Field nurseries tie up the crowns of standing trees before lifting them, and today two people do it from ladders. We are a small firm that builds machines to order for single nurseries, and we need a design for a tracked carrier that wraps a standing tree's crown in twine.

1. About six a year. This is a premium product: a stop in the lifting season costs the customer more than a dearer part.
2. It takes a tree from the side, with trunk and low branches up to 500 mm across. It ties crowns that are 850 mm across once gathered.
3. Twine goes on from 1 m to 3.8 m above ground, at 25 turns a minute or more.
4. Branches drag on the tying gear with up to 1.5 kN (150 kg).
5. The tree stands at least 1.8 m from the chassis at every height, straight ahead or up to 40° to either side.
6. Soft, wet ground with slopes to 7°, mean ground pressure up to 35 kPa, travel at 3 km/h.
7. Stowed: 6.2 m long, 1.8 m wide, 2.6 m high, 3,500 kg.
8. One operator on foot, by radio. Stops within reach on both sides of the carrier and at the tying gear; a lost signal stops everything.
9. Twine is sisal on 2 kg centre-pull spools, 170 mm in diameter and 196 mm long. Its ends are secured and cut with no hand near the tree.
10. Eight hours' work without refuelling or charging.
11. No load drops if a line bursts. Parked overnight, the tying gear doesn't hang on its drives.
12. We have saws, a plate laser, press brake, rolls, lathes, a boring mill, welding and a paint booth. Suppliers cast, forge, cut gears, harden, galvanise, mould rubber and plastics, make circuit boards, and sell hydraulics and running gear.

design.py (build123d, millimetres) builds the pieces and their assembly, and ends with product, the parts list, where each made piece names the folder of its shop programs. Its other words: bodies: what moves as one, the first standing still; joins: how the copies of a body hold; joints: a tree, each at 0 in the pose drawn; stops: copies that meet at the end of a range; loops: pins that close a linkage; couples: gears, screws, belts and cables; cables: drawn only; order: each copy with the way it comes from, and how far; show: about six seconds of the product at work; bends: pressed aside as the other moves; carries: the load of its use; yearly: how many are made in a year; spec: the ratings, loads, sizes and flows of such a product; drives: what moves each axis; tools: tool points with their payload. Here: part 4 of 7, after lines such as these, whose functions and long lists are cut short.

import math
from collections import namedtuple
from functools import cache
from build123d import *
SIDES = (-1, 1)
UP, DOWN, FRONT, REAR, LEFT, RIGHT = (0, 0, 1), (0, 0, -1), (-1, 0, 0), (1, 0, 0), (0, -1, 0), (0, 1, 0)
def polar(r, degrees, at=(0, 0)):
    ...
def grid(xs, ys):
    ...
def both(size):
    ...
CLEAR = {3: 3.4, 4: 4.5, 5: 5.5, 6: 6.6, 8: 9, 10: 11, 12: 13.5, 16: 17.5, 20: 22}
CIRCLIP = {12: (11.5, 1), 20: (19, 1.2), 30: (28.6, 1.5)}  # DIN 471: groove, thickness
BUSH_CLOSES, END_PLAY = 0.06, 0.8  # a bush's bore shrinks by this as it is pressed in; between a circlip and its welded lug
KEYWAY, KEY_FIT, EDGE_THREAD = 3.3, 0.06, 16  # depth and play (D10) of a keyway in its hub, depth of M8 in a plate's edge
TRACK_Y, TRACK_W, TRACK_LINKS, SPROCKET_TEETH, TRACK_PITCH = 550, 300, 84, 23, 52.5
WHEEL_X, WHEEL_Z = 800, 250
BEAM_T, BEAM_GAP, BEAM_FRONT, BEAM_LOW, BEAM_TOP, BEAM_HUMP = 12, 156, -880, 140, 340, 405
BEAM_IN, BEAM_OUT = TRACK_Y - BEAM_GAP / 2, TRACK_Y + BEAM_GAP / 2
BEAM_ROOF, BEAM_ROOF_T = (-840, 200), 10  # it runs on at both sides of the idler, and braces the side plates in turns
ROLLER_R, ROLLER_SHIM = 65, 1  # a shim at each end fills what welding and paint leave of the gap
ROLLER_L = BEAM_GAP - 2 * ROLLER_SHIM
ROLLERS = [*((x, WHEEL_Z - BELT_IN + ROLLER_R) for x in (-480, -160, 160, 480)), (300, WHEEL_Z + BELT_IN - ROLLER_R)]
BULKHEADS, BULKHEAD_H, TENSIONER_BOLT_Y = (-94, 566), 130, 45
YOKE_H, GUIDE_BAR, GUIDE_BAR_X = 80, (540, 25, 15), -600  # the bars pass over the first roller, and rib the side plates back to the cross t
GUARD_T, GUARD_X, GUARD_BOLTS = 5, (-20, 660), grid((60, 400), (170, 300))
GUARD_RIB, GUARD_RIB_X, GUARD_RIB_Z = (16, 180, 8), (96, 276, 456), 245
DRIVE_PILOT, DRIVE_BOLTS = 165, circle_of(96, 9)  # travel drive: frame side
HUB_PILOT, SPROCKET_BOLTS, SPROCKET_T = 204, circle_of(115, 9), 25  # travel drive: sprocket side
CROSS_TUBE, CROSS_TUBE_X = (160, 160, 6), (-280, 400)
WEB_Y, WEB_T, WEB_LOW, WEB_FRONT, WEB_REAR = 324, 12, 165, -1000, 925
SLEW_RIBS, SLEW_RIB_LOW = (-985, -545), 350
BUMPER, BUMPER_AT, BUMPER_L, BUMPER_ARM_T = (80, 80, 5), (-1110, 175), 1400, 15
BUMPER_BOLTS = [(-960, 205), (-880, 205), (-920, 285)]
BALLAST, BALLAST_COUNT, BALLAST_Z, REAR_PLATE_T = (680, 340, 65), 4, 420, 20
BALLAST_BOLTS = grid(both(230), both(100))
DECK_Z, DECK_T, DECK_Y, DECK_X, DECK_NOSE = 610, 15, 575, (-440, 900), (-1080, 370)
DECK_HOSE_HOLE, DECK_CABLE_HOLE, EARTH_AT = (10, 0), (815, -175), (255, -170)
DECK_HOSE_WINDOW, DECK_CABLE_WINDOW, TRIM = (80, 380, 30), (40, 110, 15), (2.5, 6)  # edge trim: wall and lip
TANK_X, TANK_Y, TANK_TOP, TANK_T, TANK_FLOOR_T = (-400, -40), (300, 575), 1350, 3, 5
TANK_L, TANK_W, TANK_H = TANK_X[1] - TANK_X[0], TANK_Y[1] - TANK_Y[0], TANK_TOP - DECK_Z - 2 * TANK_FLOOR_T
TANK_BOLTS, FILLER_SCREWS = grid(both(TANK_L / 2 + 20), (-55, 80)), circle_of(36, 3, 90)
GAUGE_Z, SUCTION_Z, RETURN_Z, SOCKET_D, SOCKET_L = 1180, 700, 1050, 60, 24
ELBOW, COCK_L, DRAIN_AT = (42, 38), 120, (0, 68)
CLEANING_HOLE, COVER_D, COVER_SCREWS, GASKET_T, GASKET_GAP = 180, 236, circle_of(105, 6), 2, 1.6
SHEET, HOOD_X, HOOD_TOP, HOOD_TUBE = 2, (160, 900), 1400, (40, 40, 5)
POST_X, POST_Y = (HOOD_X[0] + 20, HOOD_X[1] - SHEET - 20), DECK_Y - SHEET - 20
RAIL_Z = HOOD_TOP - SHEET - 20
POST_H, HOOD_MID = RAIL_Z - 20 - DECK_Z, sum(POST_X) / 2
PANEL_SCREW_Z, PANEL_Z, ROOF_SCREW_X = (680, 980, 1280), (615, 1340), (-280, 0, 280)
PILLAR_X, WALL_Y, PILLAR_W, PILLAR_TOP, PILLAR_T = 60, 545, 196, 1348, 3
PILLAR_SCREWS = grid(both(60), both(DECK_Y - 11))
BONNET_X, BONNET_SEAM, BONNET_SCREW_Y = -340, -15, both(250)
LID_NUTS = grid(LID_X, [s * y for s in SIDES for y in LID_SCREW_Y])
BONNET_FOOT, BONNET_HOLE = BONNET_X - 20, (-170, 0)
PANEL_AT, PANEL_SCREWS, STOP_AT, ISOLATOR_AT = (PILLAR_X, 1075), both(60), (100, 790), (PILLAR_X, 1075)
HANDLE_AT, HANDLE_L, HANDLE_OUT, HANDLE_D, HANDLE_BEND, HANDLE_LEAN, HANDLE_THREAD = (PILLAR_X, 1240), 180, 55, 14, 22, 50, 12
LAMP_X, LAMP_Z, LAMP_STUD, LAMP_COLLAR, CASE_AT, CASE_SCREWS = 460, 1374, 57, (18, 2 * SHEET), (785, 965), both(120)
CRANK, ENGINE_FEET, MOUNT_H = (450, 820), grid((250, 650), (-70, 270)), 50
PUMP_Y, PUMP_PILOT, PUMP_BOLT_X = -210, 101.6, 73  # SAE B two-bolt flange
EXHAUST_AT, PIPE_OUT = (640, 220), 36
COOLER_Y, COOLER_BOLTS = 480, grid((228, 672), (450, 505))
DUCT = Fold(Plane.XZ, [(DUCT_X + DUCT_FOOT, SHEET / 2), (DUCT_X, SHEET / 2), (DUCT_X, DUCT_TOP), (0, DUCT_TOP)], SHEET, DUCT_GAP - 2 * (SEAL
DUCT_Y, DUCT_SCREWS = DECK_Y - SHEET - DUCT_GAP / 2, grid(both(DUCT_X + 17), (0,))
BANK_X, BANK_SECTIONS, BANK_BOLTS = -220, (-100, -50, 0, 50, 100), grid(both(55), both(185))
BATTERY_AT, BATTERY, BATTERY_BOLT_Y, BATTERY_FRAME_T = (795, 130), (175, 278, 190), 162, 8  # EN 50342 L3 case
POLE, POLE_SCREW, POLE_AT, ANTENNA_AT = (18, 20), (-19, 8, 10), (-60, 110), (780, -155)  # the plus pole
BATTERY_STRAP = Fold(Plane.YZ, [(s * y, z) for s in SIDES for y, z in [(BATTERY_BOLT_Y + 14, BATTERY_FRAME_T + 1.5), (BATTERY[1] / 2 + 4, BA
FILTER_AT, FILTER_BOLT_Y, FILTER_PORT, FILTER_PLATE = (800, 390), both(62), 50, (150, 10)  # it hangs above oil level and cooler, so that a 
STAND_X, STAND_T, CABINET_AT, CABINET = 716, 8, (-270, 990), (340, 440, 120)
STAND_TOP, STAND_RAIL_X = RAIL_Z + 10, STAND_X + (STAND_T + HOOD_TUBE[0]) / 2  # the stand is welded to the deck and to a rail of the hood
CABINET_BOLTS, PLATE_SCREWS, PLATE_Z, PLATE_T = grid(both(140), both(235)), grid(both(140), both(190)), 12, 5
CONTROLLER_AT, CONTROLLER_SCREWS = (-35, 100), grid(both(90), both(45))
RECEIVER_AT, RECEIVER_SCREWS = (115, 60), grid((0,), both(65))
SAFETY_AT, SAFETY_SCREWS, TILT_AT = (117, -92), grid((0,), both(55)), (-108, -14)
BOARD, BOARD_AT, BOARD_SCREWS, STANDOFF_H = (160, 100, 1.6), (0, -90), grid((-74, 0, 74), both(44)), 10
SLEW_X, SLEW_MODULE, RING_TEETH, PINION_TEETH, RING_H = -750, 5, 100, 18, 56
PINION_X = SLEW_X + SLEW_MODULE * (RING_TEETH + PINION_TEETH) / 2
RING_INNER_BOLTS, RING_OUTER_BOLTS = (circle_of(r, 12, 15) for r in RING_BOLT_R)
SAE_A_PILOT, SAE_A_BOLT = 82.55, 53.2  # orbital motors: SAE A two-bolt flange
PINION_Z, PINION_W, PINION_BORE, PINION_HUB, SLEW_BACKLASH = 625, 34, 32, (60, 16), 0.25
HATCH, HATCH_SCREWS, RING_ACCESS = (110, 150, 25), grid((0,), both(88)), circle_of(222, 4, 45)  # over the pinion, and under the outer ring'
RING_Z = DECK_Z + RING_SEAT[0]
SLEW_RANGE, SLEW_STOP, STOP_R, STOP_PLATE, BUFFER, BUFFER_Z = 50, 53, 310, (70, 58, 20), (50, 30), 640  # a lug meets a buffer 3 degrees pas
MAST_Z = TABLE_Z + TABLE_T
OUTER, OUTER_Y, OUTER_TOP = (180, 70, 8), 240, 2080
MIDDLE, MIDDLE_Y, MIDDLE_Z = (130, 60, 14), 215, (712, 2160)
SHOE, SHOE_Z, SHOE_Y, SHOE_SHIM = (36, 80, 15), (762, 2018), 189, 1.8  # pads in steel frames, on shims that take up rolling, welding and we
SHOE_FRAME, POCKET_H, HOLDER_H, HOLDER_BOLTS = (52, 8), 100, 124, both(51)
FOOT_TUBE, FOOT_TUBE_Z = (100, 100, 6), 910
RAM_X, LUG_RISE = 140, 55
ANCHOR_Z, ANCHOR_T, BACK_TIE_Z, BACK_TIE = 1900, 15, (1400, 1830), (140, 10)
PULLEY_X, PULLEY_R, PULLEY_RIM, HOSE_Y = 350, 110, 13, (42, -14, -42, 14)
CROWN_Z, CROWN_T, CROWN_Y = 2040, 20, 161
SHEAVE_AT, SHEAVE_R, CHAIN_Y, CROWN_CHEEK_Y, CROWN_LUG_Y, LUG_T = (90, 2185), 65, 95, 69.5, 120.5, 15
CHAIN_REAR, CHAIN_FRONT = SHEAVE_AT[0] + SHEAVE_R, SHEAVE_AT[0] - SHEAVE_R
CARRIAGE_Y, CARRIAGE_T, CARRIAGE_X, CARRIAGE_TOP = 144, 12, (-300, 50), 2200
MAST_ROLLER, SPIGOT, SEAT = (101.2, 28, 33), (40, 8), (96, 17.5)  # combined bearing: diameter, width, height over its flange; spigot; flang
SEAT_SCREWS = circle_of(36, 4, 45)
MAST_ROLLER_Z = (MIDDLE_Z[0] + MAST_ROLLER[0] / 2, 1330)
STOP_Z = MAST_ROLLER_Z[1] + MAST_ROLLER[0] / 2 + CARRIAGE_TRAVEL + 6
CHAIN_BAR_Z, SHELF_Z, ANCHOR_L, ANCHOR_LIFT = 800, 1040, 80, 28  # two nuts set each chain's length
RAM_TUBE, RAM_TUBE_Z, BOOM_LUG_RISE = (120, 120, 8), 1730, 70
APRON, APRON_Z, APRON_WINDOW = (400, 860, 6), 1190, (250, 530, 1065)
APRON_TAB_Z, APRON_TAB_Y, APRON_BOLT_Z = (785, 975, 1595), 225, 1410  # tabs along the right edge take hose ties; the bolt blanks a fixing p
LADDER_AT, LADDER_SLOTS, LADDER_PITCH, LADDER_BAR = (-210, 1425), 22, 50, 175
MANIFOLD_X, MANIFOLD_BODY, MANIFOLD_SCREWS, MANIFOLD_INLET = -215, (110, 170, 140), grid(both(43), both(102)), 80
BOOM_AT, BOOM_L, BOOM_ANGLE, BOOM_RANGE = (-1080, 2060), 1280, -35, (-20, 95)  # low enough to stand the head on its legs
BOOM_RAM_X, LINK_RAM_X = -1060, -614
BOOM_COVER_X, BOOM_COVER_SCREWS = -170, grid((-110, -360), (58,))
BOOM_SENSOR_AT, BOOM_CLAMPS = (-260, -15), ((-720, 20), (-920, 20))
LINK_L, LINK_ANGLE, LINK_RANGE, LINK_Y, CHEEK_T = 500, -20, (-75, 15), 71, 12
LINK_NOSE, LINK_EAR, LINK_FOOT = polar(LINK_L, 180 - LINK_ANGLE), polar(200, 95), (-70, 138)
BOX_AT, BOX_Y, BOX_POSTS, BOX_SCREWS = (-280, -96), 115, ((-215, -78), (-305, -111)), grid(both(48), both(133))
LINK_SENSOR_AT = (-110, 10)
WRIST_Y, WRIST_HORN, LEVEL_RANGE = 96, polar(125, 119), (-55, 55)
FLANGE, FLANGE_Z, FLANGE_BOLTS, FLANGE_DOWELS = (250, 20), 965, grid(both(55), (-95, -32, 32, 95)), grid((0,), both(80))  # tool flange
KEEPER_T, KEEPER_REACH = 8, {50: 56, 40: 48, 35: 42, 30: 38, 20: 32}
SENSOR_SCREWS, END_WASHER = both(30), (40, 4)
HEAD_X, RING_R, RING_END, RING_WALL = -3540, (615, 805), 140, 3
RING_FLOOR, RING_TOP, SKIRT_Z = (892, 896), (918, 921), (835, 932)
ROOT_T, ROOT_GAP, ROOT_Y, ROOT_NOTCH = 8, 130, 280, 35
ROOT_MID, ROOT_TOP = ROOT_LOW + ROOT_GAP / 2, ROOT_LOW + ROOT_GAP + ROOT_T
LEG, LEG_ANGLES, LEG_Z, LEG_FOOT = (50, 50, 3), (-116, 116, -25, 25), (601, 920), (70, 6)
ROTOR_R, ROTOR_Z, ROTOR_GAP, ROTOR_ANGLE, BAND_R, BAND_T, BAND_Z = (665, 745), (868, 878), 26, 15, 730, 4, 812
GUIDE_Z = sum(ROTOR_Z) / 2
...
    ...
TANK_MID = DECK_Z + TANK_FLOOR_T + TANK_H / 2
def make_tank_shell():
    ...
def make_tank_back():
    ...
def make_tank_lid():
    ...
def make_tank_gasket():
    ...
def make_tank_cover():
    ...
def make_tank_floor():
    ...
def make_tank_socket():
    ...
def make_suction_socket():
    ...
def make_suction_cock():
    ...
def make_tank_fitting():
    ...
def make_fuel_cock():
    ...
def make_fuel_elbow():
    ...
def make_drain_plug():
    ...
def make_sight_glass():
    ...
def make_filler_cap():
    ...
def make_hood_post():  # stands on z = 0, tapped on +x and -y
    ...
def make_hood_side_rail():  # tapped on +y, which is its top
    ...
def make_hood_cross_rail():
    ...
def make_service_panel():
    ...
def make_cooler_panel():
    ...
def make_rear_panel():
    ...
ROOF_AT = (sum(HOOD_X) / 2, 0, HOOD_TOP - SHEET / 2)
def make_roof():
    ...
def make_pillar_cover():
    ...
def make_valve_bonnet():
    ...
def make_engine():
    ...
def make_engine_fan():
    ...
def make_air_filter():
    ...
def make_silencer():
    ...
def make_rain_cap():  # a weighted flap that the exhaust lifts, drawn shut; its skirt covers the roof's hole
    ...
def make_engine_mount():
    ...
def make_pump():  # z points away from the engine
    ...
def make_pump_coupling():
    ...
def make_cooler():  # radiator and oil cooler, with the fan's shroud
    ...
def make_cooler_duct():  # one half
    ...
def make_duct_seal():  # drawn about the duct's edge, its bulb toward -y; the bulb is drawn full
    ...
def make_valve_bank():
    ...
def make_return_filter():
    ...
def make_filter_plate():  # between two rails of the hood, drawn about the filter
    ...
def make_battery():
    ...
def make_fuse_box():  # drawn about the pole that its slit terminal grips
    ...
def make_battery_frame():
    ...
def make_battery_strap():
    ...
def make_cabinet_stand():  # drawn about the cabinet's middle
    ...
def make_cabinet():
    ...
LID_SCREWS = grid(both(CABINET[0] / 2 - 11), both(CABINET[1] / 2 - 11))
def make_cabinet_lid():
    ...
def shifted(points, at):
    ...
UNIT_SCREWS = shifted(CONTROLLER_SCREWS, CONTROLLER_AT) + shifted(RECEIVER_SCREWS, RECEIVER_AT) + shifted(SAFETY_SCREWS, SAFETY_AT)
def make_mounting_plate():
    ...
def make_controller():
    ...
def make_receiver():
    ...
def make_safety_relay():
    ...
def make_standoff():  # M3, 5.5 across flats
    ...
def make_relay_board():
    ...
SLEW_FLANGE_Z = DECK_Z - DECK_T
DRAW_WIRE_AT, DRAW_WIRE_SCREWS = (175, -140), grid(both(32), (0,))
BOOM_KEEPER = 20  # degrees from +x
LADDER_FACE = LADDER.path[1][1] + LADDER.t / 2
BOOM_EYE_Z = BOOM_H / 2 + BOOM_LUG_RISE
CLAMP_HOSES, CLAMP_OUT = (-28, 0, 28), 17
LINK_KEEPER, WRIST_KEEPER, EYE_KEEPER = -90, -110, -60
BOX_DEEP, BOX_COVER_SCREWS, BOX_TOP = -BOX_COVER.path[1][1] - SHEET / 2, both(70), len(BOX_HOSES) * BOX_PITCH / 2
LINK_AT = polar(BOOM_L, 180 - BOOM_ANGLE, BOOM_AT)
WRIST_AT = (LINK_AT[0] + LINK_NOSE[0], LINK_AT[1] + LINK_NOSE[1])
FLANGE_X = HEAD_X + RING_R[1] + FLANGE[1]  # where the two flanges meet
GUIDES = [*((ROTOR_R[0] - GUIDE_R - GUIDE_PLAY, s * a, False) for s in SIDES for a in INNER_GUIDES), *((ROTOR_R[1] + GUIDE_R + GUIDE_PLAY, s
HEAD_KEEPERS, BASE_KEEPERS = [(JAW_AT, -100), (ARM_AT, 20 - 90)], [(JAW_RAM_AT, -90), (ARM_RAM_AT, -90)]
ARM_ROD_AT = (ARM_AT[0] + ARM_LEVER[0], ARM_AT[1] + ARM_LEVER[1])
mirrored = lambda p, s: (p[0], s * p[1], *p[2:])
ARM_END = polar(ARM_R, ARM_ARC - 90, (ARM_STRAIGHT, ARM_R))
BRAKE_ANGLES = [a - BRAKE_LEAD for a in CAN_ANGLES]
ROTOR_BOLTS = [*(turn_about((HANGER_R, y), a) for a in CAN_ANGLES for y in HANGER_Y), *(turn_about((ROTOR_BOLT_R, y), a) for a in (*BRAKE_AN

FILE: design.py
@cache
def make_canister_back():
    with BuildPart() as back:
        with BuildSketch():
            Circle(CAN_D / 2)
            holes(EYE_D + 0.3, [(0, 0)])  # with room for the glue
            holes(28, [(0, 50)])  # shows how much twine is left
        extrude(amount=CAN_BACK_T)
    return back.part


@cache
def make_canister_lid():
    with BuildPart() as lid:
        with BuildSketch():
            add(wrap((LID_LUG_R, 0, LID_EAR), (0, 0, CAN_D / 2), (-LID_LUG_R, 0, LID_EAR), (0, 0, CAN_D / 2)))
            holes(CLEAR[8], grid(both(LID_LUG_R), (0,)))
        extrude(amount=RING_WALL)
    return lid.part


@cache
def make_lid_lug():  # drawn about the canister's axis
    with BuildPart() as eye:
        with BuildSketch():
            add(wrap((CAN_D / 2 - 8, -16), (LID_LUG_R, 0, LID_EAR), (CAN_D / 2 - 8, 16)))
            Circle(CAN_D / 2, mode=Mode.SUBTRACT)
            holes(8, [(LID_LUG_R, 0)])
        extrude(amount=ROOT_T)
    return eye.part


@cache
def make_twine_spool():
    return turned(*sleeve(*SPOOL, 8))


@cache
def make_canister_hanger():  # drawn about the canister's axis, x outward
    top = BAND_Z - CAN_Z
    with BuildPart() as hanger:
        with BuildSketch(mid(HANGER[1])):
            with Locations((HANGER_R - CAN_R, top)):
                Rectangle(HANGER[0], 80, align=(Align.CENTER, Align.MAX))
            Circle(CAN_D / 2, mode=Mode.SUBTRACT)
        extrude(amount=HANGER[1])
        bore(8, (HANGER_R - CAN_R, top, 0), LEFT, top)
    return hanger.part


@cache
def make_brake_post():  # drawn from the middle of its top
    w, h, t = BRAKE_POST
    with BuildPart() as post:
        with BuildSketch(mid(t)):
            add(wrap((-w / 2, 0), (10 - w / 2, 10 - h, 10), (w / 2 - 10, 10 - h, 10), (w / 2, 0)))
            holes(8, [(0, BRAKE_Z - BAND_Z)])
            holes(EYE_D, grid(EYE_X, (EYE_Z - BAND_Z,)))
        extrude(amount=t)
        for x in ROTOR_BOLT_Y:
            tapped(8, (x, 0, 0), LEFT, EDGE_THREAD)
    return post.part


@cache
def make_brake_seat():  # the fixed disc, whose smooth hub keeps the twine off the screw's thread
    r, top = BRAKE_HUB[0] / 2, BRAKE_HUB[1]
    return turned((4.25, 0), (20, 0), (20, 1), (13, 3), (r, 3), (r, top - 0.5), (r - 0.5, top), (4.25, top))


@cache
def make_brake_disc():  # the twine runs between its flat face and the seat's
    r = BRAKE_HUB[0] / 2 + 0.25
    return turned((r, 0), (13, 0), (20, 2), (20, 3), (r, 3))


@cache
def make_brake_spring():  # a coil spring, drawn as the room it takes
    r = BRAKE_SPRING["outer"] / 2
    return make_washer(2 * (r - BRAKE_SPRING["wire"]), 2 * r, BRAKE_SPRING["fitted_length"])


def eyelet(length):
    """Ceramic, with both mouths rounded."""
    r = EYE_D / 2
    with BuildPart() as eye:
        with BuildSketch(Plane.XZ) as section:
            Polygon((4, -length), (r, -length), (r, 0), (10, 0), (10, 3), (4, 3), align=None)
            fillet(section.vertices().group_by(Axis.X)[0], 2.5)
        revolve(axis=Axis.Z)
    return eye.part


@cache
def make_twine_eye():
    return eyelet(BRAKE_POST[2])


@cache
def make_canister_eye():
    return eyelet(CAN_BACK_T)


TWINE_POST_TOP = BAND_Z - BACK_TIE[1]


@cache
def make_twine_post():  # its knife is for threading by hand
    with BuildPart() as post:
        with BuildSketch():
            box_section(*TWINE_POST)
        extrude(amount=TWINE_POST_TOP - TWINE_POST_LOW)
        for y in KNIFE_SCREWS:
            bore(CLEAR[5], (0, y, KNIFE_Z - TWINE_POST_LOW), FRONT, TWINE_POST[0])
    return post.part


@cache
def make_post_cap():
    with BuildPart() as cap:
        with BuildSketch():
            RectangleRounded(TWINE_POST[0], TWINE_POST[1] + 14, 4)
            holes(8, grid((0,), ROTOR_BOLT_Y))
        extrude(amount=BACK_TIE[1])
    return cap.part


KNIFE, KNIFE_BACK, KNIFE_BEVEL = (40, 50, 3), 12, 20


@cache
def make_twine_knife():  # drawn about its screws, the edge toward -y
    w, h, t = KNIFE
    with BuildPart() as knife:
        with BuildSketch():
            with Locations((0, KNIFE_BACK)):
                Rectangle(w, h, align=(Align.CENTER, Align.MAX))
            holes(CLEAR[5], grid(KNIFE_SCREWS, (0,)))
        extrude(amount=t)
        with BuildSketch(mid(2 * w, Plane.YZ)):
            edge = KNIFE_BACK - h
            Polygon((edge, 0), (edge + t / math.tan(math.radians(KNIFE_BEVEL)), t), (edge, t), align=None)
        extrude(amount=2 * w, mode=Mode.SUBTRACT)
    return knife.part


@cache
def make_knife_guard():  # one on each side of the knife: the twine enters the slot, and a finger can't
    w, low = KNIFE[0] + 8, KNIFE_BACK - KNIFE[1] - 14
    with BuildPart() as guard:
        with BuildSketch():
            with Locations((0, KNIFE_BACK)):
                RectangleRounded(w, KNIFE_BACK - low, 5, align=(Align.CENTER, Align.MAX))
            Polygon((-9, low), (9, low), (2.5, low + 7), (2.5, low + 26), (-2.5, low + 26), (-2.5, low + 7), align=None, mode=Mode.SUBTRACT)
            holes(CLEAR[5], grid(KNIFE_SCREWS, (0,)))
        extrude(amount=KNIFE[2])
    return guard.part


# a cutter is drawn shut, about its pivot: x toward the oncoming twine, y upward, z toward the tree
CUTTER_KNIFE = (LEVER_THROAT[0], CUTTER_KNIFE_Y)
CLEAT_SEAT = [(CLEAT_X[1], CLEAT_TOP - 8), (CLEAT_X[1] + 3, CLEAT_TOP), (CLEAT_X[0] - 3, CLEAT_TOP), (CLEAT_X[0], CLEAT_TOP - 8)]  # a dovetail


@cache
def make_cutter_plate():  # the cylinder lies between its two posts
    (low, high), top = CUTTER_RAIL, RING_TOP[1] - CUTTER_Z
    with BuildPart() as plate:
        with BuildSketch():
            with Locations((CUTTER_LEAD, low)):
                Rectangle(2 * CUTTER_HALF, top - low, align=(Align.CENTER, Align.MIN))
            window(2 * (CUTTER_HALF - CUTTER_POST_W), 2 * (top - high), 6, (CUTTER_LEAD, top))
            Circle(LEVER_HUB + 2)
            holes(10, [(0, 0)])
        extrude(amount=CUTTER_T)
    return plate.part


@cache
def make_cutter_arm():  # drawn about the ring's centre
    with BuildPart() as arm:
        with BuildSketch(mid(ROOT_T)):
            with Locations((CUTTER_R + CUTTER_T, CUTTER_HALF)):
                Rectangle(RING_R[0] - CUTTER_R, CUTTER_POST_W, align=(Align.MIN, Align.MAX))
            Circle(RING_R[0], mode=Mode.INTERSECT)
        extrude(amount=ROOT_T)
    return arm.part


@cache
def make_knife_holder():  # it also takes the cleat and the cylinder's base
    (low, high), (x, y), pin = (CUTTER_RAIL[0], CUTTER_RAIL[1] - 4), CUTTER_BASE, CUTTER_RAM.pin
    with BuildPart() as holder:
        with BuildSketch():
            add(wrap((27, 11), (CLEAT_X[0] - 5, CLEAT_TOP - 8), *CLEAT_SEAT[::-1], (CLEAT_X[1], low + 4), (x + 16, low + 4), (x, y, pin), (x - 30, high), (38, high)))
            holes(pin, [CUTTER_BASE])
            holes(5, shifted(grid(KNIFE_SCREWS, (0,)), CUTTER_KNIFE))
        extrude(amount=CLEAT_T)
        lead_in(pin)
    return holder.part


@cache
def make_twine_cleat():  # drawn free; the shut lever squeezes it
    low = LEVER_THROAT[1] - CLEAT_SQUEEZE
    with BuildPart() as cleat:
        with BuildSketch():
            Polygon(*grid(CLEAT_X, (low,)), *CLEAT_SEAT, align=None)
        extrude(amount=CLEAT_T)
    return cleat.part


@cache
def make_cutter_lever():  # a shoulder behind the throat keeps the twine out of the pivot
    x, y = LEVER_THROAT
    with BuildPart() as lever:
        with BuildSketch():
            add(wrap((0, 0, LEVER_HUB), (x - 6, y - 8, 20), (LEVER_L - 4, y - 4, 4), LEVER_THROAT, polar(9, 120, LEVER_THROAT)))
            add(wrap((0, 0, LEVER_HUB), (*CUTTER_CRANK, CUTTER_RAM.pin + 1)))
            holes(CUTTER_BUSH[1], [(0, 0), CUTTER_CRANK])
        extrude(amount=LEVER_T)
        lead_in(CUTTER_BUSH[1])
    return lever.part

@cache
def make_cutter_pivot():  # shoulder screw ISO 7379, 12 x 10; its shoulder bears on z = 0
    r = (CUTTER_BUSH[0] - 0.03) / 2
    with BuildPart() as screw:
        add(turned((0, 0), (r, 0), (r, CLEAT_T), (9, CLEAT_T), (9, CLEAT_T + 8), (8, CLEAT_T + 9), (0, CLEAT_T + 9)))
        shank(10, 16)
        hex_socket(6, CLEAT_T + 9, 5)
    return screw.part


# ================================================================ places
def side(y, x=0, z=0):
    """For a plate drawn as seen from the left."""
    return Pos(x, y, z) * Rot(90, 0, 0)


def across(x, y=0, z=0):
    """For a plate drawn as seen from the rear."""
    return Pos(x, y, z) * Plane.YZ.location


def toward(point, way, x_dir=None):
    return Plane(origin=point, z_dir=way, x_dir=x_dir or (REAR if abs(way[0]) < 1e-6 else UP)).location


def outward(s, x, y, z):
    """At y from the middle on side s, with z pointing outward."""
    return toward((x, s * y, z), (0, s, 0))


def flip(s):
    return Rot(90 - 90 * s, 0, 0)


def level(degrees):
    return (*polar(1, degrees), 0)


def slope(degrees):
    x, z = polar(1, degrees)
    return x, 0, z


def point(frame, *at):
    return tuple(round(v, 3) for v in (frame * Pos(*at)).position)


def pointing(frame, way=UP):
    return tuple(round(v, 6) for v in (frame * Pos(way)).position - frame.position)


def ram_places(ram, base, tip, pin=LEFT):
    """Barrel and rod of a cylinder between two pins."""
    way = Vector(tip) - Vector(base)
    barrel = Plane(origin=base, x_dir=way, z_dir=way.cross(Vector(pin))).location
    return barrel, barrel * Pos(way.length - ram.closed, 0, 0)


OVER = Rot(180, 0, 0)
DRIVES = [outward(s, WHEEL_X, BEAM_IN, WHEEL_Z) for s in SIDES]
IDLERS = [Pos(-WHEEL_X, s * TRACK_Y, WHEEL_Z) for s in SIDES]
TRACK_ROLLERS = [side(s * TRACK_Y, x, z) for s in SIDES for x, z in ROLLERS]
TANKS = [tank_place(s) for s in SIDES]
SOCKETS = [tank * outward(s, 0, TANK_W / 2, z - DECK_Z) for tank in TANKS for s, z in ((-1, GAUGE_Z), (1, SUCTION_Z), (1, RETURN_Z))]
ELBOWS = [toward((sum(TANK_X) / 2, s * (TANK_Y[0] - SOCKET_L + 6), z), (0, -s, 0)) for s in SIDES for z in (SUCTION_Z, RETURN_Z)]
DRAINS = [tank * Pos(DRAIN_AT) * OVER for tank in TANKS]
TANK_TOPS = [tank * Pos(0, 0, TANK_TOP - DECK_Z) for tank in TANKS]
FILLERS = [top * Pos(0, 0, GASKET_GAP + TANK_FLOOR_T) for top in TANK_TOPS]
ENGINE = Pos(CRANK[0], 0, CRANK[1])
PUMP = ENGINE * outward(-1, 0, -PUMP_Y, 0)
CABINET_BACK = across(STAND_X + STAND_T / 2, *CABINET_AT)
PLATE_FACE = CABINET_BACK * Pos(0, 0, PLATE_Z + PLATE_T)
PANEL_FACE, CASE_FACE = outward(-1, PANEL_AT[0], WALL_Y, PANEL_AT[1]), outward(-1, CASE_AT[0], DECK_Y, CASE_AT[1])
HANDLE_FACE = outward(-1, HANDLE_AT[0], WALL_Y, HANDLE_AT[1]) * Rot(0, 0, HANDLE_LEAN)
SWITCHES = [*(outward(s, STOP_AT[0], WALL_Y, STOP_AT[1]) for s in SIDES), outward(1, ISOLATOR_AT[0], WALL_Y, ISOLATOR_AT[1])]
BATTERY_FOOT, ANTENNA = Pos(*BATTERY_AT, DECK_Z), Pos(*ANTENNA_AT, HOOD_TOP)
FUSE_BOX = BATTERY_FOOT * Pos(*POLE_AT, BATTERY[2] - POLE[1])
FILTER, DUCT_FOOTING = Pos(*FILTER_AT, RAIL_Z - HOOD_TUBE[1] / 2 - FILTER_PLATE[1]), Pos(CRANK[0], DUCT_Y, DECK_Z)
LIDS = [Pos(0, 0, PILLAR_TOP + SHEET / 2) * flip(-s) for s in SIDES]
SLEW_DRIVE = Pos(PINION_X, 0, SLEW_FLANGE_Z)
PINION = Pos(PINION_X, 0, PINION_Z) * Rot(0, 0, 180 / PINION_TEETH)

MAST = Pos(SLEW_X, 0, 0)
facing_in = lambda s, y, z: MAST * Pos(0, s * y, z) * Rot(0, 0, 90 + 90 * s)
BUFFERS = [MAST * Rot(0, 0, 180 + s * SLEW_STOP) * toward((STOP_R, s * (STOP_PLATE[2] / 2 + BUFFER[1]), BUFFER_Z), (0, -s, 0), (s, 0, 0)) for s in SIDES]
LIFT_PINS = [(SLEW_X + RAM_X, 0, z) for z in (FOOT_TUBE_Z + FOOT_TUBE[1] / 2 + LUG_RISE, CROWN_Z - LUG_RISE)]
shoe_faces = lambda x, y, z, way: [MAST * Rot(0, 0, 90 - 90 * s) * toward((*at, z), level(a), level(a + 90)) for s in SIDES for at, a in (((0, y), 90 * way), ((x, SHOE_Y), 90 - 90 * way), ((-x, SHOE_Y), 90 + 90 * way))]
POCKETS, HOLDERS = shoe_faces(MIDDLE[0] / 2, MIDDLE_Y, SHOE_Z[0], 1), shoe_faces(OUTER[0] / 2 - OUTER[2], OUTER_Y - OUTER[2], SHOE_Z[1], -1)
SHEAVES = [MAST * side(s * CHAIN_Y, *SHEAVE_AT) for s in SIDES]
PULLEYS = [MAST * side(0, x, SHEAVE_AT[1]) for x in (SHEAVE_AT[0], PULLEY_X)]
CHAIN_ANCHORS = [MAST * Pos(x, s * CHAIN_Y, z + ANCHOR_LIFT) for x, z in ((CHAIN_REAR, ANCHOR_Z + ANCHOR_T), (CHAIN_FRONT, CHAIN_BAR_Z + CROWN_T)) for s in SIDES]
MAST_ROLLERS = [MAST * outward(s, 0, CARRIAGE_SPAN / 2 + SEAT[1], z) for s in SIDES for z in MAST_ROLLER_Z]
HATCH_AT = Pos(PINION_X, 0, MAST_Z)
DRAW_WIRE = MAST * Pos(*DRAW_WIRE_AT, ANCHOR_Z + ANCHOR_T)
MANIFOLD = MAST * Pos(MANIFOLD_X, 0, SHELF_Z + BACK_TIE[1])
LADDER_BARS = [MAST * outward(s, LADDER_AT[0], CARRIAGE_SPAN / 2 + LADDER_FACE, LADDER_AT[1] + LADDER_BAR) for s in SIDES]

BOOM = Pos(BOOM_AT[0], 0, BOOM_AT[1]) * Rot(0, BOOM_ANGLE, 0)
LINK, WRIST = Pos(LINK_AT[0], 0, LINK_AT[1]), Pos(WRIST_AT[0], 0, WRIST_AT[1])
BOOM_SKIN = BOOM_SPAN / 2
BOOM_PINS = [point(BOOM, BOOM_RAM_X, 0, -BOOM_EYE_Z), (BOOM_AT[0], 0, RAM_TUBE_Z)]
LINK_PINS = [point(BOOM, LINK_RAM_X, 0, BOOM_EYE_Z), point(LINK, LINK_EAR[0], 0, LINK_EAR[1])]
LEVEL_PINS = [point(LINK, LINK_FOOT[0], 0, LINK_FOOT[1]), point(WRIST, WRIST_HORN[0], 0, WRIST_HORN[1])]
CLAMPS = [BOOM * toward((x, s * BOOM_SKIN, z), (0, s, 0), (-s, 0, 0)) for s in SIDES for x, z in BOOM_CLAMPS]
VALVE_BOX = LINK * outward(-1, BOX_AT[0], BOX_Y + ROOT_T, BOX_AT[1])

HEAD = Pos(HEAD_X, 0, 0)
JAWS = [HEAD * Pos(0, 0, JAW_Z) * flip(s) for s in SIDES]
ARMS = [HEAD * Pos(0, 0, ROOT_MID) * flip(s) * Pos(0, 0, ARM_LEVEL) for s in SIDES]
JAW_EAR_AT = polar(JAW[0] / 2 + EAR_RISE, JAW_HEADINGS[0] + 90, polar(JAW_EAR, JAW_HEADINGS[0], JAW_AT))
HEAD_RAM_PINS = [*((point(jaw, *JAW_RAM_AT), point(jaw, *JAW_EAR_AT)) for jaw in JAWS), *((point(arm, *ARM_RAM_AT), point(arm, *ARM_ROD_AT)) for arm in ARMS)]
HUBS = [HEAD * Pos(*mirrored(p, s), ROOT_MID) * Rot(0, 0, s * a) for p, a in HEAD_KEEPERS for s in SIDES]
JAW_CAPS = [HEAD * Pos(JAW_AT[0] + JAW_TIP[0] - JAW_CHEEK_T / 2, s * (JAW_AT[1] + JAW_TIP[1]), JAW_Z) for s in SIDES]
HORNS = [cap * toward((-JAW_CHEEK_T / 2, 0, HORN_RISE), level(s * (180 - HORN_FLARE)), level(s * (90 - HORN_FLARE))) for s, cap in zip(SIDES, JAW_CAPS)]
ARM_STARTS = [arm * Pos(ARM_AT) * Rot(0, 0, ARM_HEADING) * Pos(ARM_START, 0) for arm in ARMS]
ARM_TIPS = [start * toward((*polar(ARM_STRAIGHT, ARM_ARC, ARM_END), 0), level(ARM_ARC)) for start in ARM_STARTS]
along_jaw = lambda jaw, start, k: jaw * Pos(JAW_AT) * toward((*start, 0), level(JAW_HEADINGS[k]), level(JAW_HEADINGS[k] + 90))
GUIDE_POSTS = [HEAD * Pos(*polar(r, a), GUIDE_Z) for r, a, _ in GUIDES]
WHEELS = [HEAD * Rot(0, 0, s * WHEEL_ANGLE) * Pos(WHEEL_AT, 0, 0) for s in SIDES]
WHEEL_HOOD_FACES = [wheel * outward(s, x, WHEEL_HOOD_Y - SHEET / 2, SHELF_RAIL_Z + z) for wheel in WHEELS for s in SIDES for x, z in WHEEL_HOOD_SCREWS]
STOP_BOXES = [HEAD * Rot(0, 0, a) * across(RING_R[1] + LEG[0] + ROOT_T, 0, STOP_BOX_Z) for a in LEG_ANGLES[2:]]
PULL_SWITCHES = [box * Pos(0, -PULL_DROP, 0) for box in STOP_BOXES]
PARK_SENSORS = [HEAD * Rot(0, 0, s * PARK_SENSOR[0]) * across(RING_R[1], 0, PARK_SENSOR[1]) for s in SIDES]
ROTOR = HEAD * Rot(0, 0, ROTOR_ANGLE)
CANS = [ROTOR * Rot(0, 0, a) * side(0, CAN_R, CAN_Z) for a in CAN_ANGLES]
LID_LUGS = [can * Pos(0, 0, -CAN_L / 2) * Rot(0, 0, LID_LUG_ANGLE + a) for can in CANS for a in (0, 180)]
BRAKE_POSTS = [ROTOR * Rot(0, 0, a) * across(ROTOR_BOLT_R, 0, BAND_Z) for a in BRAKE_ANGLES]
BRAKES = [post * Pos(0, BRAKE_Z - BAND_Z, BRAKE_POST[2] / 2) for post in BRAKE_POSTS]
EYES = [post * Pos(x, EYE_Z - BAND_Z, BRAKE_POST[2] / 2) for post in BRAKE_POSTS for x in EYE_X]
POST = ROTOR * Rot(0, 0, 180) * Pos(ROTOR_BOLT_R, 0, 0)
KNIFE_FACE = POST * toward((-TWINE_POST[0] / 2, 0, KNIFE_Z), FRONT, LEFT)
CUTTERS = [HEAD * Rot(0, 0, a) * toward((CUTTER_R, CUTTER_LEAD, CUTTER_Z), FRONT, LEFT) for a in CUTTER_ANGLES]
CUTTER_AXES, CUTTER_RAM_PINS = ["left cutter", "right cutter"], [[point(at, *p, CLEAT_T / 2) for p in (CUTTER_BASE, CUTTER_CRANK)] for at in CUTTERS]
KNIVES = [KNIFE_FACE * Pos(0, 0, KNIFE[2]), *(at * Pos(*CUTTER_KNIFE, CLEAT_T) for at in CUTTERS)]

SENSORS = [
    BOOM * toward((BOOM_SENSOR_AT[0], BOOM_SKIN, BOOM_SENSOR_AT[1]), RIGHT, UP),
    LINK * toward((LINK_SENSOR_AT[0], LINK_SPAN / 2, LINK_SENSOR_AT[1]), RIGHT, slope(-LINK_ANGLE)),
    HEAD * Pos(HEAD_SENSOR_X, 0, ROOT_TOP) * Rot(0, 0, -90),
    PLATE_FACE * Pos(TILT_AT) * Rot(0, 0, 180),
]
RAMS = {
    "lift": ram_places(LIFT_RAM, *LIFT_PINS),
    "boom": ram_places(BOOM_RAM, *BOOM_PINS),
    "link": ram_places(LINK_RAM, *LINK_PINS),
    "level": ram_places(LEVEL_RAM, *LEVEL_PINS),
    **{name: ram_places(HEAD_RAM, *pins, (0, 0, s)) for name, pins, s in zip(("left jaw", "right jaw", "left arm", "right arm"), HEAD_RAM_PINS, 2 * SIDES)},
    **{name: ram_places(CUTTER_RAM, *pins, pointing(at)) for name, pins, at in zip(CUTTER_AXES, CUTTER_RAM_PINS, CUTTERS)},
}
HEAD_AXES = list(RAMS)[4:8]
# each keeper's underside, its x toward the screw
KEEPERS = [
    toward((BOOM_AT[0], CARRIAGE_SPAN / 2, BOOM_AT[1]), RIGHT, slope(BOOM_KEEPER)),
    LINK * toward((0, LINK_SPAN / 2, 0), RIGHT, slope(LINK_KEEPER)),
    WRIST * toward((0, WRIST_SPAN / 2, 0), RIGHT, slope(WRIST_KEEPER)),
    *(hub * Pos(0, 0, ROOT_SPAN / 2) for hub in HUBS),
]
eye_keeper = lambda at, span, degrees: toward((at[0], span / 2, at[2]), RIGHT, slope(degrees))
EYE_KEEPERS = [
    eye_keeper(BOOM_PINS[0], BOOM_SPAN, 90 - BOOM_ANGLE),
    eye_keeper(BOOM_PINS[1], BOOM_LUG_SPAN, 0),
    eye_keeper(LINK_PINS[0], BOOM_SPAN, -90 - BOOM_ANGLE),
    *(eye_keeper(p, span, EYE_KEEPER) for p, span in ((LINK_PINS[1], LINK_SPAN), (LEVEL_PINS[0], LINK_SPAN), (LEVEL_PINS[1], WRIST_SPAN))),
]
BASE_PINS = [HEAD * Pos(*mirrored(p, s), ROOT_TOP) * Rot(0, 0, s * a) for p, a in BASE_KEEPERS for s in SIDES]
pin_head = lambda at, span: toward((at[0], -span / 2, at[2]), LEFT)
CLIP_PINS = {  # diameter, span, the faces under the heads
    "Short pin": (30, LUG_SPAN, [toward((x, LUG_SPAN / 2, z), RIGHT) for x, _, z in LIFT_PINS]),
    "Pulley pin": (30, PULLEY_SPAN, [pin_head(point(PULLEYS[1], 0, 0), PULLEY_SPAN)]),
    "Sheave pin": (30, SHEAVE_SPAN, [pin_head(point(PULLEYS[0], 0, 0), SHEAVE_SPAN)]),
    "Fork pin": (20, HEAD_RAM.eye, [Pos(p) * Pos(0, 0, HEAD_RAM.eye / 2) for _, p in HEAD_RAM_PINS]),
    "Cutter pin": (CUTTER_RAM.pin, CUTTER_RAM.eye, [at * Pos(*p, (CLEAT_T + CUTTER_RAM.eye) / 2) for at in CUTTERS for p in (CUTTER_BASE, CUTTER_CRANK)]),
}
HEX, CAP, BUTTON = "ISO4017", "ISO4762", "ISO7380"
on_face = lambda frame, points, z=0, under=False: [frame * Pos(*p, z) * Rot(180 * under, 0, 0) for p in points]
DECK = Pos(0, 0, DECK_Z)
SCREWS = {  # standard, diameter, length, the faces under the heads; a screw without a lock nut is set with medium thread locker
    "Roller bolt": (HEX, 16, 35, [roller * flip(s) * Pos(0, 0, BEAM_GAP / 2 + BEAM_T) for roller in TRACK_ROLLERS for s in SIDES]),
    "Tensioner bolt": (HEX, 12, 25, [toward((BULKHEADS[0] + BEAM_T / 2, s * TRACK_Y + y, WHEEL_Z), REAR) for s in SIDES for y in both(TENSIONER_BOLT_Y)]),
    "Travel drive screw": (CAP, 12, 30, [at for drive in DRIVES for at in on_face(drive, DRIVE_BOLTS, -BEAM_T, True)]),
    "Sprocket screw": (CAP, 12, 40, [at for drive in DRIVES for at in on_face(drive, SPROCKET_BOLTS, HUB_FACE + SPROCKET_T)]),
    "Guard bolt": (HEX, 10, 16, [outward(s, x, BEAM_OUT + BEAM_T + GUARD_T, z) for s in SIDES for x, z in GUARD_BOLTS]),
    "Bumper bolt": (HEX, 12, 25, [outward(s, x, WEB_Y - WEB_T / 2, z) * OVER for s in SIDES for x, z in BUMPER_BOLTS]),
    "Ballast bolt": (HEX, 20, 280, on_face(across(WEB_REAR + REAR_PLATE_T, 0, BALLAST_Z), BALLAST_BOLTS, BALLAST_COUNT * BALLAST[2])),
    "Tank bolt": (HEX, 10, 20, [at for tank in TANKS for at in on_face(tank, TANK_BOLTS, TANK_FLOOR_T)]),
    "Cover screw": (BUTTON, 6, 12, [at for filler in FILLERS for at in on_face(filler, COVER_SCREWS)]),
    "Filler screw": (CAP, 5, 8, [at for filler in FILLERS for at in on_face(filler, FILLER_SCREWS, 2)]),
    "Pump screw": (CAP, 12, 35, on_face(PUMP, grid(both(PUMP_BOLT_X), (0,)), 14)),
    "Cooler bolt": (HEX, 10, 20, on_face(DECK, COOLER_BOLTS, 6)),
    "Valve bank bolt": (HEX, 10, 25, on_face(DECK, shifted(BANK_BOLTS, (BANK_X, 0)), 12)),
    "Duct screw": (BUTTON, 6, 12, on_face(DUCT_FOOTING, DUCT_SCREWS, SHEET)),
    "Filter screw": (CAP, 8, 20, on_face(FILTER * OVER, grid((0,), FILTER_BOLT_Y), 10)),
    "Strap bolt": (HEX, 8, 25, on_face(BATTERY_FOOT, grid((0,), both(BATTERY_BOLT_Y)), BATTERY_FRAME_T + BATTERY_STRAP.t)),
    "Terminal screw": (CAP, 6, 16, [FUSE_BOX * toward(POLE_SCREW, RIGHT)]),
    "Earth bolt": (HEX, 8, 16, on_face(DECK, [EARTH_AT], 1.6)),
    "Cabinet screw": (CAP, 8, 12, on_face(CABINET_BACK, CABINET_BOLTS, 3)),
    "Plate screw": (BUTTON, 6, 12, on_face(PLATE_FACE, PLATE_SCREWS)),
    "Controller screw": (CAP, 5, 10, on_face(PLATE_FACE, UNIT_SCREWS, 5)),
    "Board screw": (CAP, 3, 6, on_face(PLATE_FACE, shifted(BOARD_SCREWS, BOARD_AT), STANDOFF_H + BOARD[2])),
    "Lid screw": (BUTTON, 6, 16, on_face(CABINET_BACK, LID_SCREWS, CABINET[2] + 3)),
    "Pillar screw": (BUTTON, 6, 12, on_face(DECK, shifted(PILLAR_SCREWS, (PILLAR_X, 0)), PILLAR_T)),
    "Bonnet screw": (BUTTON, 6, 12, [*on_face(DECK, grid((BONNET_FOOT,), BONNET_SCREW_Y), SHEET), *on_face(Pos(0, 0, PILLAR_TOP), LID_NUTS, SHEET)]),
    "Hatch screw": (BUTTON, 6, 12, on_face(HATCH_AT, HATCH_SCREWS, TANK_T)),
    "Fitting screw": (BUTTON, 6, 12, [*on_face(PANEL_FACE, grid(PANEL_SCREWS, (0,)), -PILLAR_T, True), *on_face(HANDLE_FACE, grid(both(HANDLE_L / 2), (0,)), -PILLAR_T, True), *on_face(CASE_FACE, grid((0,), CASE_SCREWS), -SHEET, True)]),
    "Panel screw": (BUTTON, 5, 10, [*(outward(s, x, DECK_Y, z) for s in SIDES for x, z in grid(POST_X, PANEL_SCREW_Z)), *on_face(across(HOOD_X[1]), grid(both(POST_Y), PANEL_SCREW_Z))]),
    "Roof screw": (BUTTON, 5, 10, on_face(Pos(HOOD_MID, 0, HOOD_TOP), grid(ROOF_SCREW_X, both(POST_Y)))),
    "Slew motor bolt": (HEX, 12, 30, on_face(DECK, grid((PINION_X,), both(SAE_A_BOLT)))),
    "Shaft end bolt": (HEX, 8, 20, [PINION * Pos(0, 0, PINION_W + END_WASHER[1]), *(wheel * Pos(0, 0, WHEEL_LOW + WHEEL_HUB + END_WASHER[1]) for wheel in WHEELS)]),
    "Inner ring bolt": (HEX, 12, 40, on_face(MAST, RING_INNER_BOLTS, SLEW_FLANGE_Z, True)),
    "Outer ring screw": (CAP, 12, 55, on_face(MAST, RING_OUTER_BOLTS, RING_Z + 23, True)),
    "Upper shoe bolt": (HEX, 10, 16, [at for holder in HOLDERS for at in on_face(holder, grid((0,), HOLDER_BOLTS), -OUTER[2], True)]),
    "Apron bolt": (HEX, 10, 16, [MAST * toward((CARRIAGE_X[0] - APRON[2], 0, APRON_BOLT_Z), FRONT)]),
    "Mast roller screw": (CAP, 10, 25, [at for roller in MAST_ROLLERS for at in on_face(roller, SEAT_SCREWS, -SEAT[1] - CARRIAGE_T, True)]),
    "Stop screw": (CAP, 12, 25, [MAST * outward(s, 0, MIDDLE_Y, STOP_Z) for s in SIDES]),
    "Draw wire screw": (CAP, 6, 16, on_face(DRAW_WIRE, DRAW_WIRE_SCREWS, 6)),
    "Manifold screw": (CAP, 8, 20, on_face(MANIFOLD, MANIFOLD_SCREWS, 12)),
    "Ladder screw": (BUTTON, 4, 10, [at for bar in LADDER_BARS for at in on_face(bar, grid(both(15), (0,)), APRON[2])]),
    "Keeper bolt": (HEX, 8, 20, [at * Pos(KEEPER_REACH[d], 0, KEEPER_T) for at, d in (*zip(KEEPERS, (50, 40, 40)), *((at, 35) for at in EYE_KEEPERS))]),
    "Head keeper bolt": (HEX, 8, 16, [at * Pos(KEEPER_REACH[d], 0, KEEPER_T) for d, keepers in ((30, KEEPERS[3:]), (20, BASE_PINS)) for at in keepers]),
    "Boom cover screw": (BUTTON, 6, 10, [BOOM * outward(s, x, BOOM_SKIN + SHEET, z) for s in SIDES for x, z in BOOM_COVER_SCREWS]),
    "Clamp bolt": (HEX, 8, 45, [clamp * Pos(0, -55, 2 * CLAMP_OUT) for clamp in CLAMPS]),
    "Sensor screw": (CAP, 6, 14, [at for sensor in SENSORS for at in on_face(sensor, grid(SENSOR_SCREWS, (0,)), 6)]),
    "Head valve screw": (CAP, 8, 20, on_face(VALVE_BOX, BOX_SCREWS, 12)),
    "Box cover screw": (BUTTON, 6, 12, on_face(VALVE_BOX, grid((0,), BOX_COVER_SCREWS), BOX_DEEP + SHEET)),
    "Flange bolt": (HEX, 16, 40, on_face(across(FLANGE_X, 0, FLANGE_Z), FLANGE_BOLTS, FLANGE[1] + 3)),
    "Orbit motor screw": (CAP, 12, 30, [at for wheel in WHEELS for at in on_face(wheel, grid((0,), both(SAE_A_BOLT)), MOTOR_Z - 16, True)]),
    "Shelf bolt": (HEX, 10, 30, [at for wheel in WHEELS for at in on_face(wheel, grid(SHELF_BOLT_X, both(SHELF_BOLT_Y)), MOTOR_Z - 2, True)]),
    "Wheel hood screw": (BUTTON, 6, 16, [at * Pos(0, 0, MOTOR_SHELF_Y + ROOT_T / 2 - WHEEL_HOOD_Y + SHEET / 2) for at in WHEEL_HOOD_FACES]),
    "Stop box screw": (CAP, 5, 10, [at for box in (*STOP_BOXES, *PULL_SWITCHES) for at in on_face(box, STOP_BOX_SCREWS, STOP_BOX[2])]),
    "Post bolt": (HEX, 8, 20, [at * Pos(0, 0, RING_TOP[1] - GUIDE_Z + END_WASHER[1]) for at in GUIDE_POSTS]),
    "Rotor bolt": (HEX, 8, 80, on_face(ROTOR, ROTOR_BOLTS, ROTOR_Z[1] + 1.6)),
    "Lid stud": (HEX, 8, 25, [at * Pos(LID_LUG_R, 0, ROOT_T) for at in LID_LUGS]),
    "Brake screw": (HEX, 8, 55, [brake * Pos(0, 0, 6 + BRAKE_SPRING["fitted_length"] + 1.6) for brake in BRAKES]),
    "Knife screw": (CAP, 5, 20, on_face(KNIVES[0], grid(KNIFE_SCREWS, (0,)), 2 * KNIFE[2])),
    "Cutter screw": (CAP, 5, 12, [at for knife in KNIVES[1:] for at in on_face(knife, grid(KNIFE_SCREWS, (0,)), KNIFE[2])]),
}


def screws(name):
    standard, d, length, places = SCREWS[name]
    screw = {HEX: make_hex_bolt, CAP: make_cap_screw, BUTTON: make_button_screw}[standard](d, length)
    return [at * screw for at in places]


def pins(name, pin):
    return [at * pin for at in CLIP_PINS[name][2]]


def clips(name):
    d, span, places = CLIP_PINS[name]
    return [at * Pos(0, 0, -span - END_PLAY - 0.05 - CIRCLIP[d][1]) * make_circlip(d) for at in places]


if __name__ == "__main__":
    assembly = Compound(children=[
        # chassis
        *[side(s * WEB_Y) * make_chassis_web() for s in SIDES],  # Chassis web
        *[side(0, x, WHEEL_Z) * make_cross_tube() for x in CROSS_TUBE_X],  # Cross tube
        *[across(x, 0, SLEW_RIB_LOW) * make_slew_rib() for x in SLEW_RIBS],  # Slew rib
        across(WEB_REAR + REAR_PLATE_T / 2, 0, BALLAST_Z) * make_rear_plate(),  # Rear plate-1
        Pos(0, 0, DECK_Z - DECK_T / 2) * make_deck(),  # Deck-1
        *[side(s * (BEAM_IN - BEAM_T / 2)) * make_beam_inner_plate() for s in SIDES],  # Beam inner plate
        *[outward(s, WHEEL_X, WEB_Y + WEB_T / 2, WHEEL_Z) * make_drive_housing() for s in SIDES],  # Drive housing
        *[side(s * (BEAM_OUT + BEAM_T / 2)) * make_beam_outer_plate() for s in SIDES],  # Beam outer plate
        *[Pos(sum(BEAM_ROOF) / 2, s * TRACK_Y, BEAM_TOP - 1.5 * BEAM_ROOF_T) * make_beam_roof() for s in SIDES],  # Beam roof
        *[across(x, s * TRACK_Y, WHEEL_Z) * make_beam_bulkhead() for s in SIDES for x in BULKHEADS],  # Beam bulkhead

        *[across(GUIDE_BAR_X, s * y, WHEEL_Z + z) * make_idler_guide() for s in SIDES for y in (BEAM_IN + GUIDE_BAR[1] / 2, BEAM_OUT - GUIDE_BAR[1] / 2) for z in both((YOKE_H + GUIDE_BAR[2] + 1) / 2)],  # Idler guide
        *[side(s * (BEAM_OUT + BEAM_T + GUARD_T / 2)) * make_roller_guard() for s in SIDES],  # Roller guard
        *[side(s * (BEAM_OUT + BEAM_T + GUARD_T + GUARD_RIB[2] / 2), x, GUARD_RIB_Z) * make_guard_rib() for s in SIDES for x in GUARD_RIB_X],  # Guard rib
        side(0, *BUMPER_AT) * make_bumper(),  # Bumper-1
        *[side(s * (WEB_Y + (WEB_T + BUMPER_ARM_T) / 2)) * make_bumper_arm() for s in SIDES],  # Bumper arm
        *[across(WEB_REAR + REAR_PLATE_T + (k + 0.5) * BALLAST[2], 0, BALLAST_Z) * make_ballast_plate() for k in range(BALLAST_COUNT)],  # Ballast plate
        *screws("Guard bolt"),  # Guard bolt
        *screws("Bumper bolt"),  # Bumper bolt
        *screws("Ballast bolt"),  # Ballast bolt
        # running gear
        *[side(s * TRACK_Y, 0, WHEEL_Z) * make_track() for s in SIDES],  # Rubber track
        *[at * make_travel_motor() for at in DRIVES],  # Travel motor
        *[at * make_travel_hub() for at in DRIVES],  # Travel hub
        *[at * Pos(0, 0, BEAM_GAP / 2) * make_sprocket() for at in DRIVES],  # Sprocket
        *[at * side(0) * make_idler_wheel() for at in IDLERS],  # Idler wheel
        *[at * make_idler_yoke() for at in IDLERS],  # Idler yoke
        *[at * make_track_tensioner() for at in IDLERS],  # Track tensioner
        *[at * make_roller_shell() for at in TRACK_ROLLERS],  # Track roller
        *[at * make_roller_shaft() for at in TRACK_ROLLERS],  # Roller shaft
        *[at * Pos(0, 0, z) * make_washer(17, 40, ROLLER_SHIM) for at in TRACK_ROLLERS for z in (-BEAM_GAP / 2, ROLLER_L / 2)],  # Roller shim
        *screws("Roller bolt"),  # Roller bolt
        *screws("Tensioner bolt"),  # Tensioner bolt
        *screws("Travel drive screw"),  # Travel drive screw
        *screws("Sprocket screw"),  # Sprocket screw
        # tanks: oil on the left, fuel on the right
        *[at * make_tank_floor() for at in TANKS],  # Tank floor
        *[at * Pos(0, 0, TANK_MID - DECK_Z) * make_tank_shell() for at in TANKS],  # Tank shell
        *[at * side((TANK_W - TANK_T) / 2, 0, TANK_MID - DECK_Z) * make_tank_back() for at in TANKS],  # Tank back
        *[at * Pos(0, 0, -TANK_FLOOR_T) * make_tank_lid() for at in TANK_TOPS],  # Tank lid
        *[at * Pos(0, 0, GASKET_GAP / 2) * make_tank_gasket() for at in TANK_TOPS],  # Tank gasket
        *[at * Pos(0, 0, GASKET_GAP) * make_tank_cover() for at in TANK_TOPS],  # Tank cover
        *screws("Cover screw"),  # Cover screw
        *[at * make_tank_socket() for at in (SOCKETS[0], *SOCKETS[2:], *DRAINS)],  # Tank socket
        SOCKETS[1] * make_suction_socket(),  # Suction socket-1
        *[at * Pos(0, 0, SOCKET_L - 6) * make_drain_plug() for at in DRAINS],  # Drain plug
        *[at * Pos(0, 0, SOCKET_L - 6) * make_sight_glass() for at in SOCKETS[::3]],  # Sight glass
        ELBOWS[0] * make_suction_cock(),  # Suction cock-1
        ELBOWS[1] * make_tank_fitting(),  # Tank fitting-1
        ELBOWS[2] * make_fuel_cock(),  # Fuel cock-1
        ELBOWS[3] * make_fuel_elbow(),  # Fuel elbow-1
        *[at * make_filler_cap() for at in FILLERS],  # Filler cap
        *screws("Filler screw"),  # Filler screw
        *screws("Tank bolt"),  # Tank bolt
        # power pack
        *[at * make_engine_mount() for at in on_face(DECK, ENGINE_FEET)],  # Engine mount
        ENGINE * make_engine(),  # Engine-1
        ENGINE * side(392, 0, 140) * make_engine_fan(),  # Engine fan-1
        ENGINE * make_air_filter(),  # Air filter-1
        ENGINE * make_silencer(),  # Silencer-1
        Pos(*EXHAUST_AT, HOOD_TOP + PIPE_OUT) * make_rain_cap(),  # Rain cap-1
        PUMP * make_pump_coupling(),  # Pump coupling-1
        PUMP * make_pump(),  # Pump-1
        *[at * make_lock_nut(12) for at in on_face(DECK, ENGINE_FEET, MOUNT_H + 12)],  # Engine nut
        DECK * Pos(CRANK[0], COOLER_Y) * make_cooler(),  # Cooler-1
        *[DUCT_FOOTING * Rot(0, 0, a) * make_cooler_duct() for a in (180, 0)],  # Cooler duct
        *[DUCT_FOOTING * Rot(0, 0, a) * Pos(0, -DUCT.width / 2, 0) * make_duct_seal() for a in (0, 180)],  # Duct seal
        DECK * Pos(BANK_X, 0) * make_valve_bank(),  # Valve bank-1
        FILTER * make_filter_plate(),  # Filter plate-1
        FILTER * OVER * make_return_filter(),  # Return filter-1
        BATTERY_FOOT * make_battery_frame(),  # Battery frame-1
        BATTERY_FOOT * make_battery(),  # Battery-1
        BATTERY_FOOT * make_battery_strap(),  # Battery strap-1
        FUSE_BOX * make_fuse_box(),  # Fuse box-1
        *screws("Terminal screw"),  # Terminal screw
        DECK * Pos(EARTH_AT) * make_washer(8.4, 16, 1.6),  # Earth lug-1
        *screws("Earth bolt"),  # Earth bolt
        Pos(*DECK_HOSE_HOLE, DECK_Z - DECK_T / 2) * make_edge_trim(*DECK_HOSE_WINDOW, DECK_T),  # Deck hose trim-1
        Pos(*DECK_CABLE_HOLE, DECK_Z - DECK_T / 2) * make_edge_trim(*DECK_CABLE_WINDOW, DECK_T),  # Deck cable trim-1
        *screws("Pump screw"),  # Pump screw
        *screws("Cooler bolt"),  # Cooler bolt
        *screws("Duct screw"),  # Duct screw
        *screws("Valve bank bolt"),  # Valve bank bolt
        *screws("Filter screw"),  # Filter screw
        *screws("Strap bolt"),  # Strap bolt
        # cabinet
        across(STAND_X, *CABINET_AT) * make_cabinet_stand(),  # Cabinet stand-1
        CABINET_BACK * make_cabinet(),  # Cabinet-1
        CABINET_BACK * Pos(0, 0, CABINET[2]) * make_cabinet_lid(),  # Cabinet lid-1
        CABINET_BACK * Pos(0, 0, PLATE_Z) * make_mounting_plate(),  # Mounting plate-1
        PLATE_FACE * Pos(CONTROLLER_AT) * make_controller(),  # Controller-1
        PLATE_FACE * Pos(RECEIVER_AT) * make_receiver(),  # Radio receiver-1
        PLATE_FACE * Pos(SAFETY_AT) * make_safety_relay(),  # Safety relay-1
        *[at * make_standoff() for at in on_face(PLATE_FACE, shifted(BOARD_SCREWS, BOARD_AT))],  # Standoff
        PLATE_FACE * Pos(*BOARD_AT, STANDOFF_H) * make_relay_board(),  # Relay board-1
        *screws("Cabinet screw"),  # Cabinet screw
        *screws("Plate screw"),  # Plate screw
        *screws("Controller screw"),  # Controller screw
        *screws("Board screw"),  # Board screw
        *screws("Lid screw"),  # Lid screw
        # covers
        *[DECK * Pos(x, y) * Rot(0, 0, a) * make_hood_post() for (x, y), a in zip(grid(POST_X, both(POST_Y)), (270, 180, 0, 90))],  # Hood post
        *[across(HOOD_MID, y, RAIL_Z) * make_hood_side_rail() for y in both(POST_Y)],  # Hood side rail
        *[side(0, x, RAIL_Z) * make_hood_cross_rail() for x in (*POST_X, STAND_RAIL_X)],  # Hood cross rail
        side(SHEET / 2 - DECK_Y) * make_service_panel(),  # Service panel-1
        side(DECK_Y - SHEET / 2) * make_cooler_panel(),  # Cooler panel-1
        across(HOOD_X[1] - SHEET / 2) * make_rear_panel(),  # Rear panel-1
        Pos(ROOF_AT) * make_roof(),  # Roof-1
        Pos(PILLAR_X, 0, 0) * make_pillar_cover(),  # Pillar cover-1
        Pos(0, 0, 0) * make_valve_bonnet(),  # Valve bonnet-1
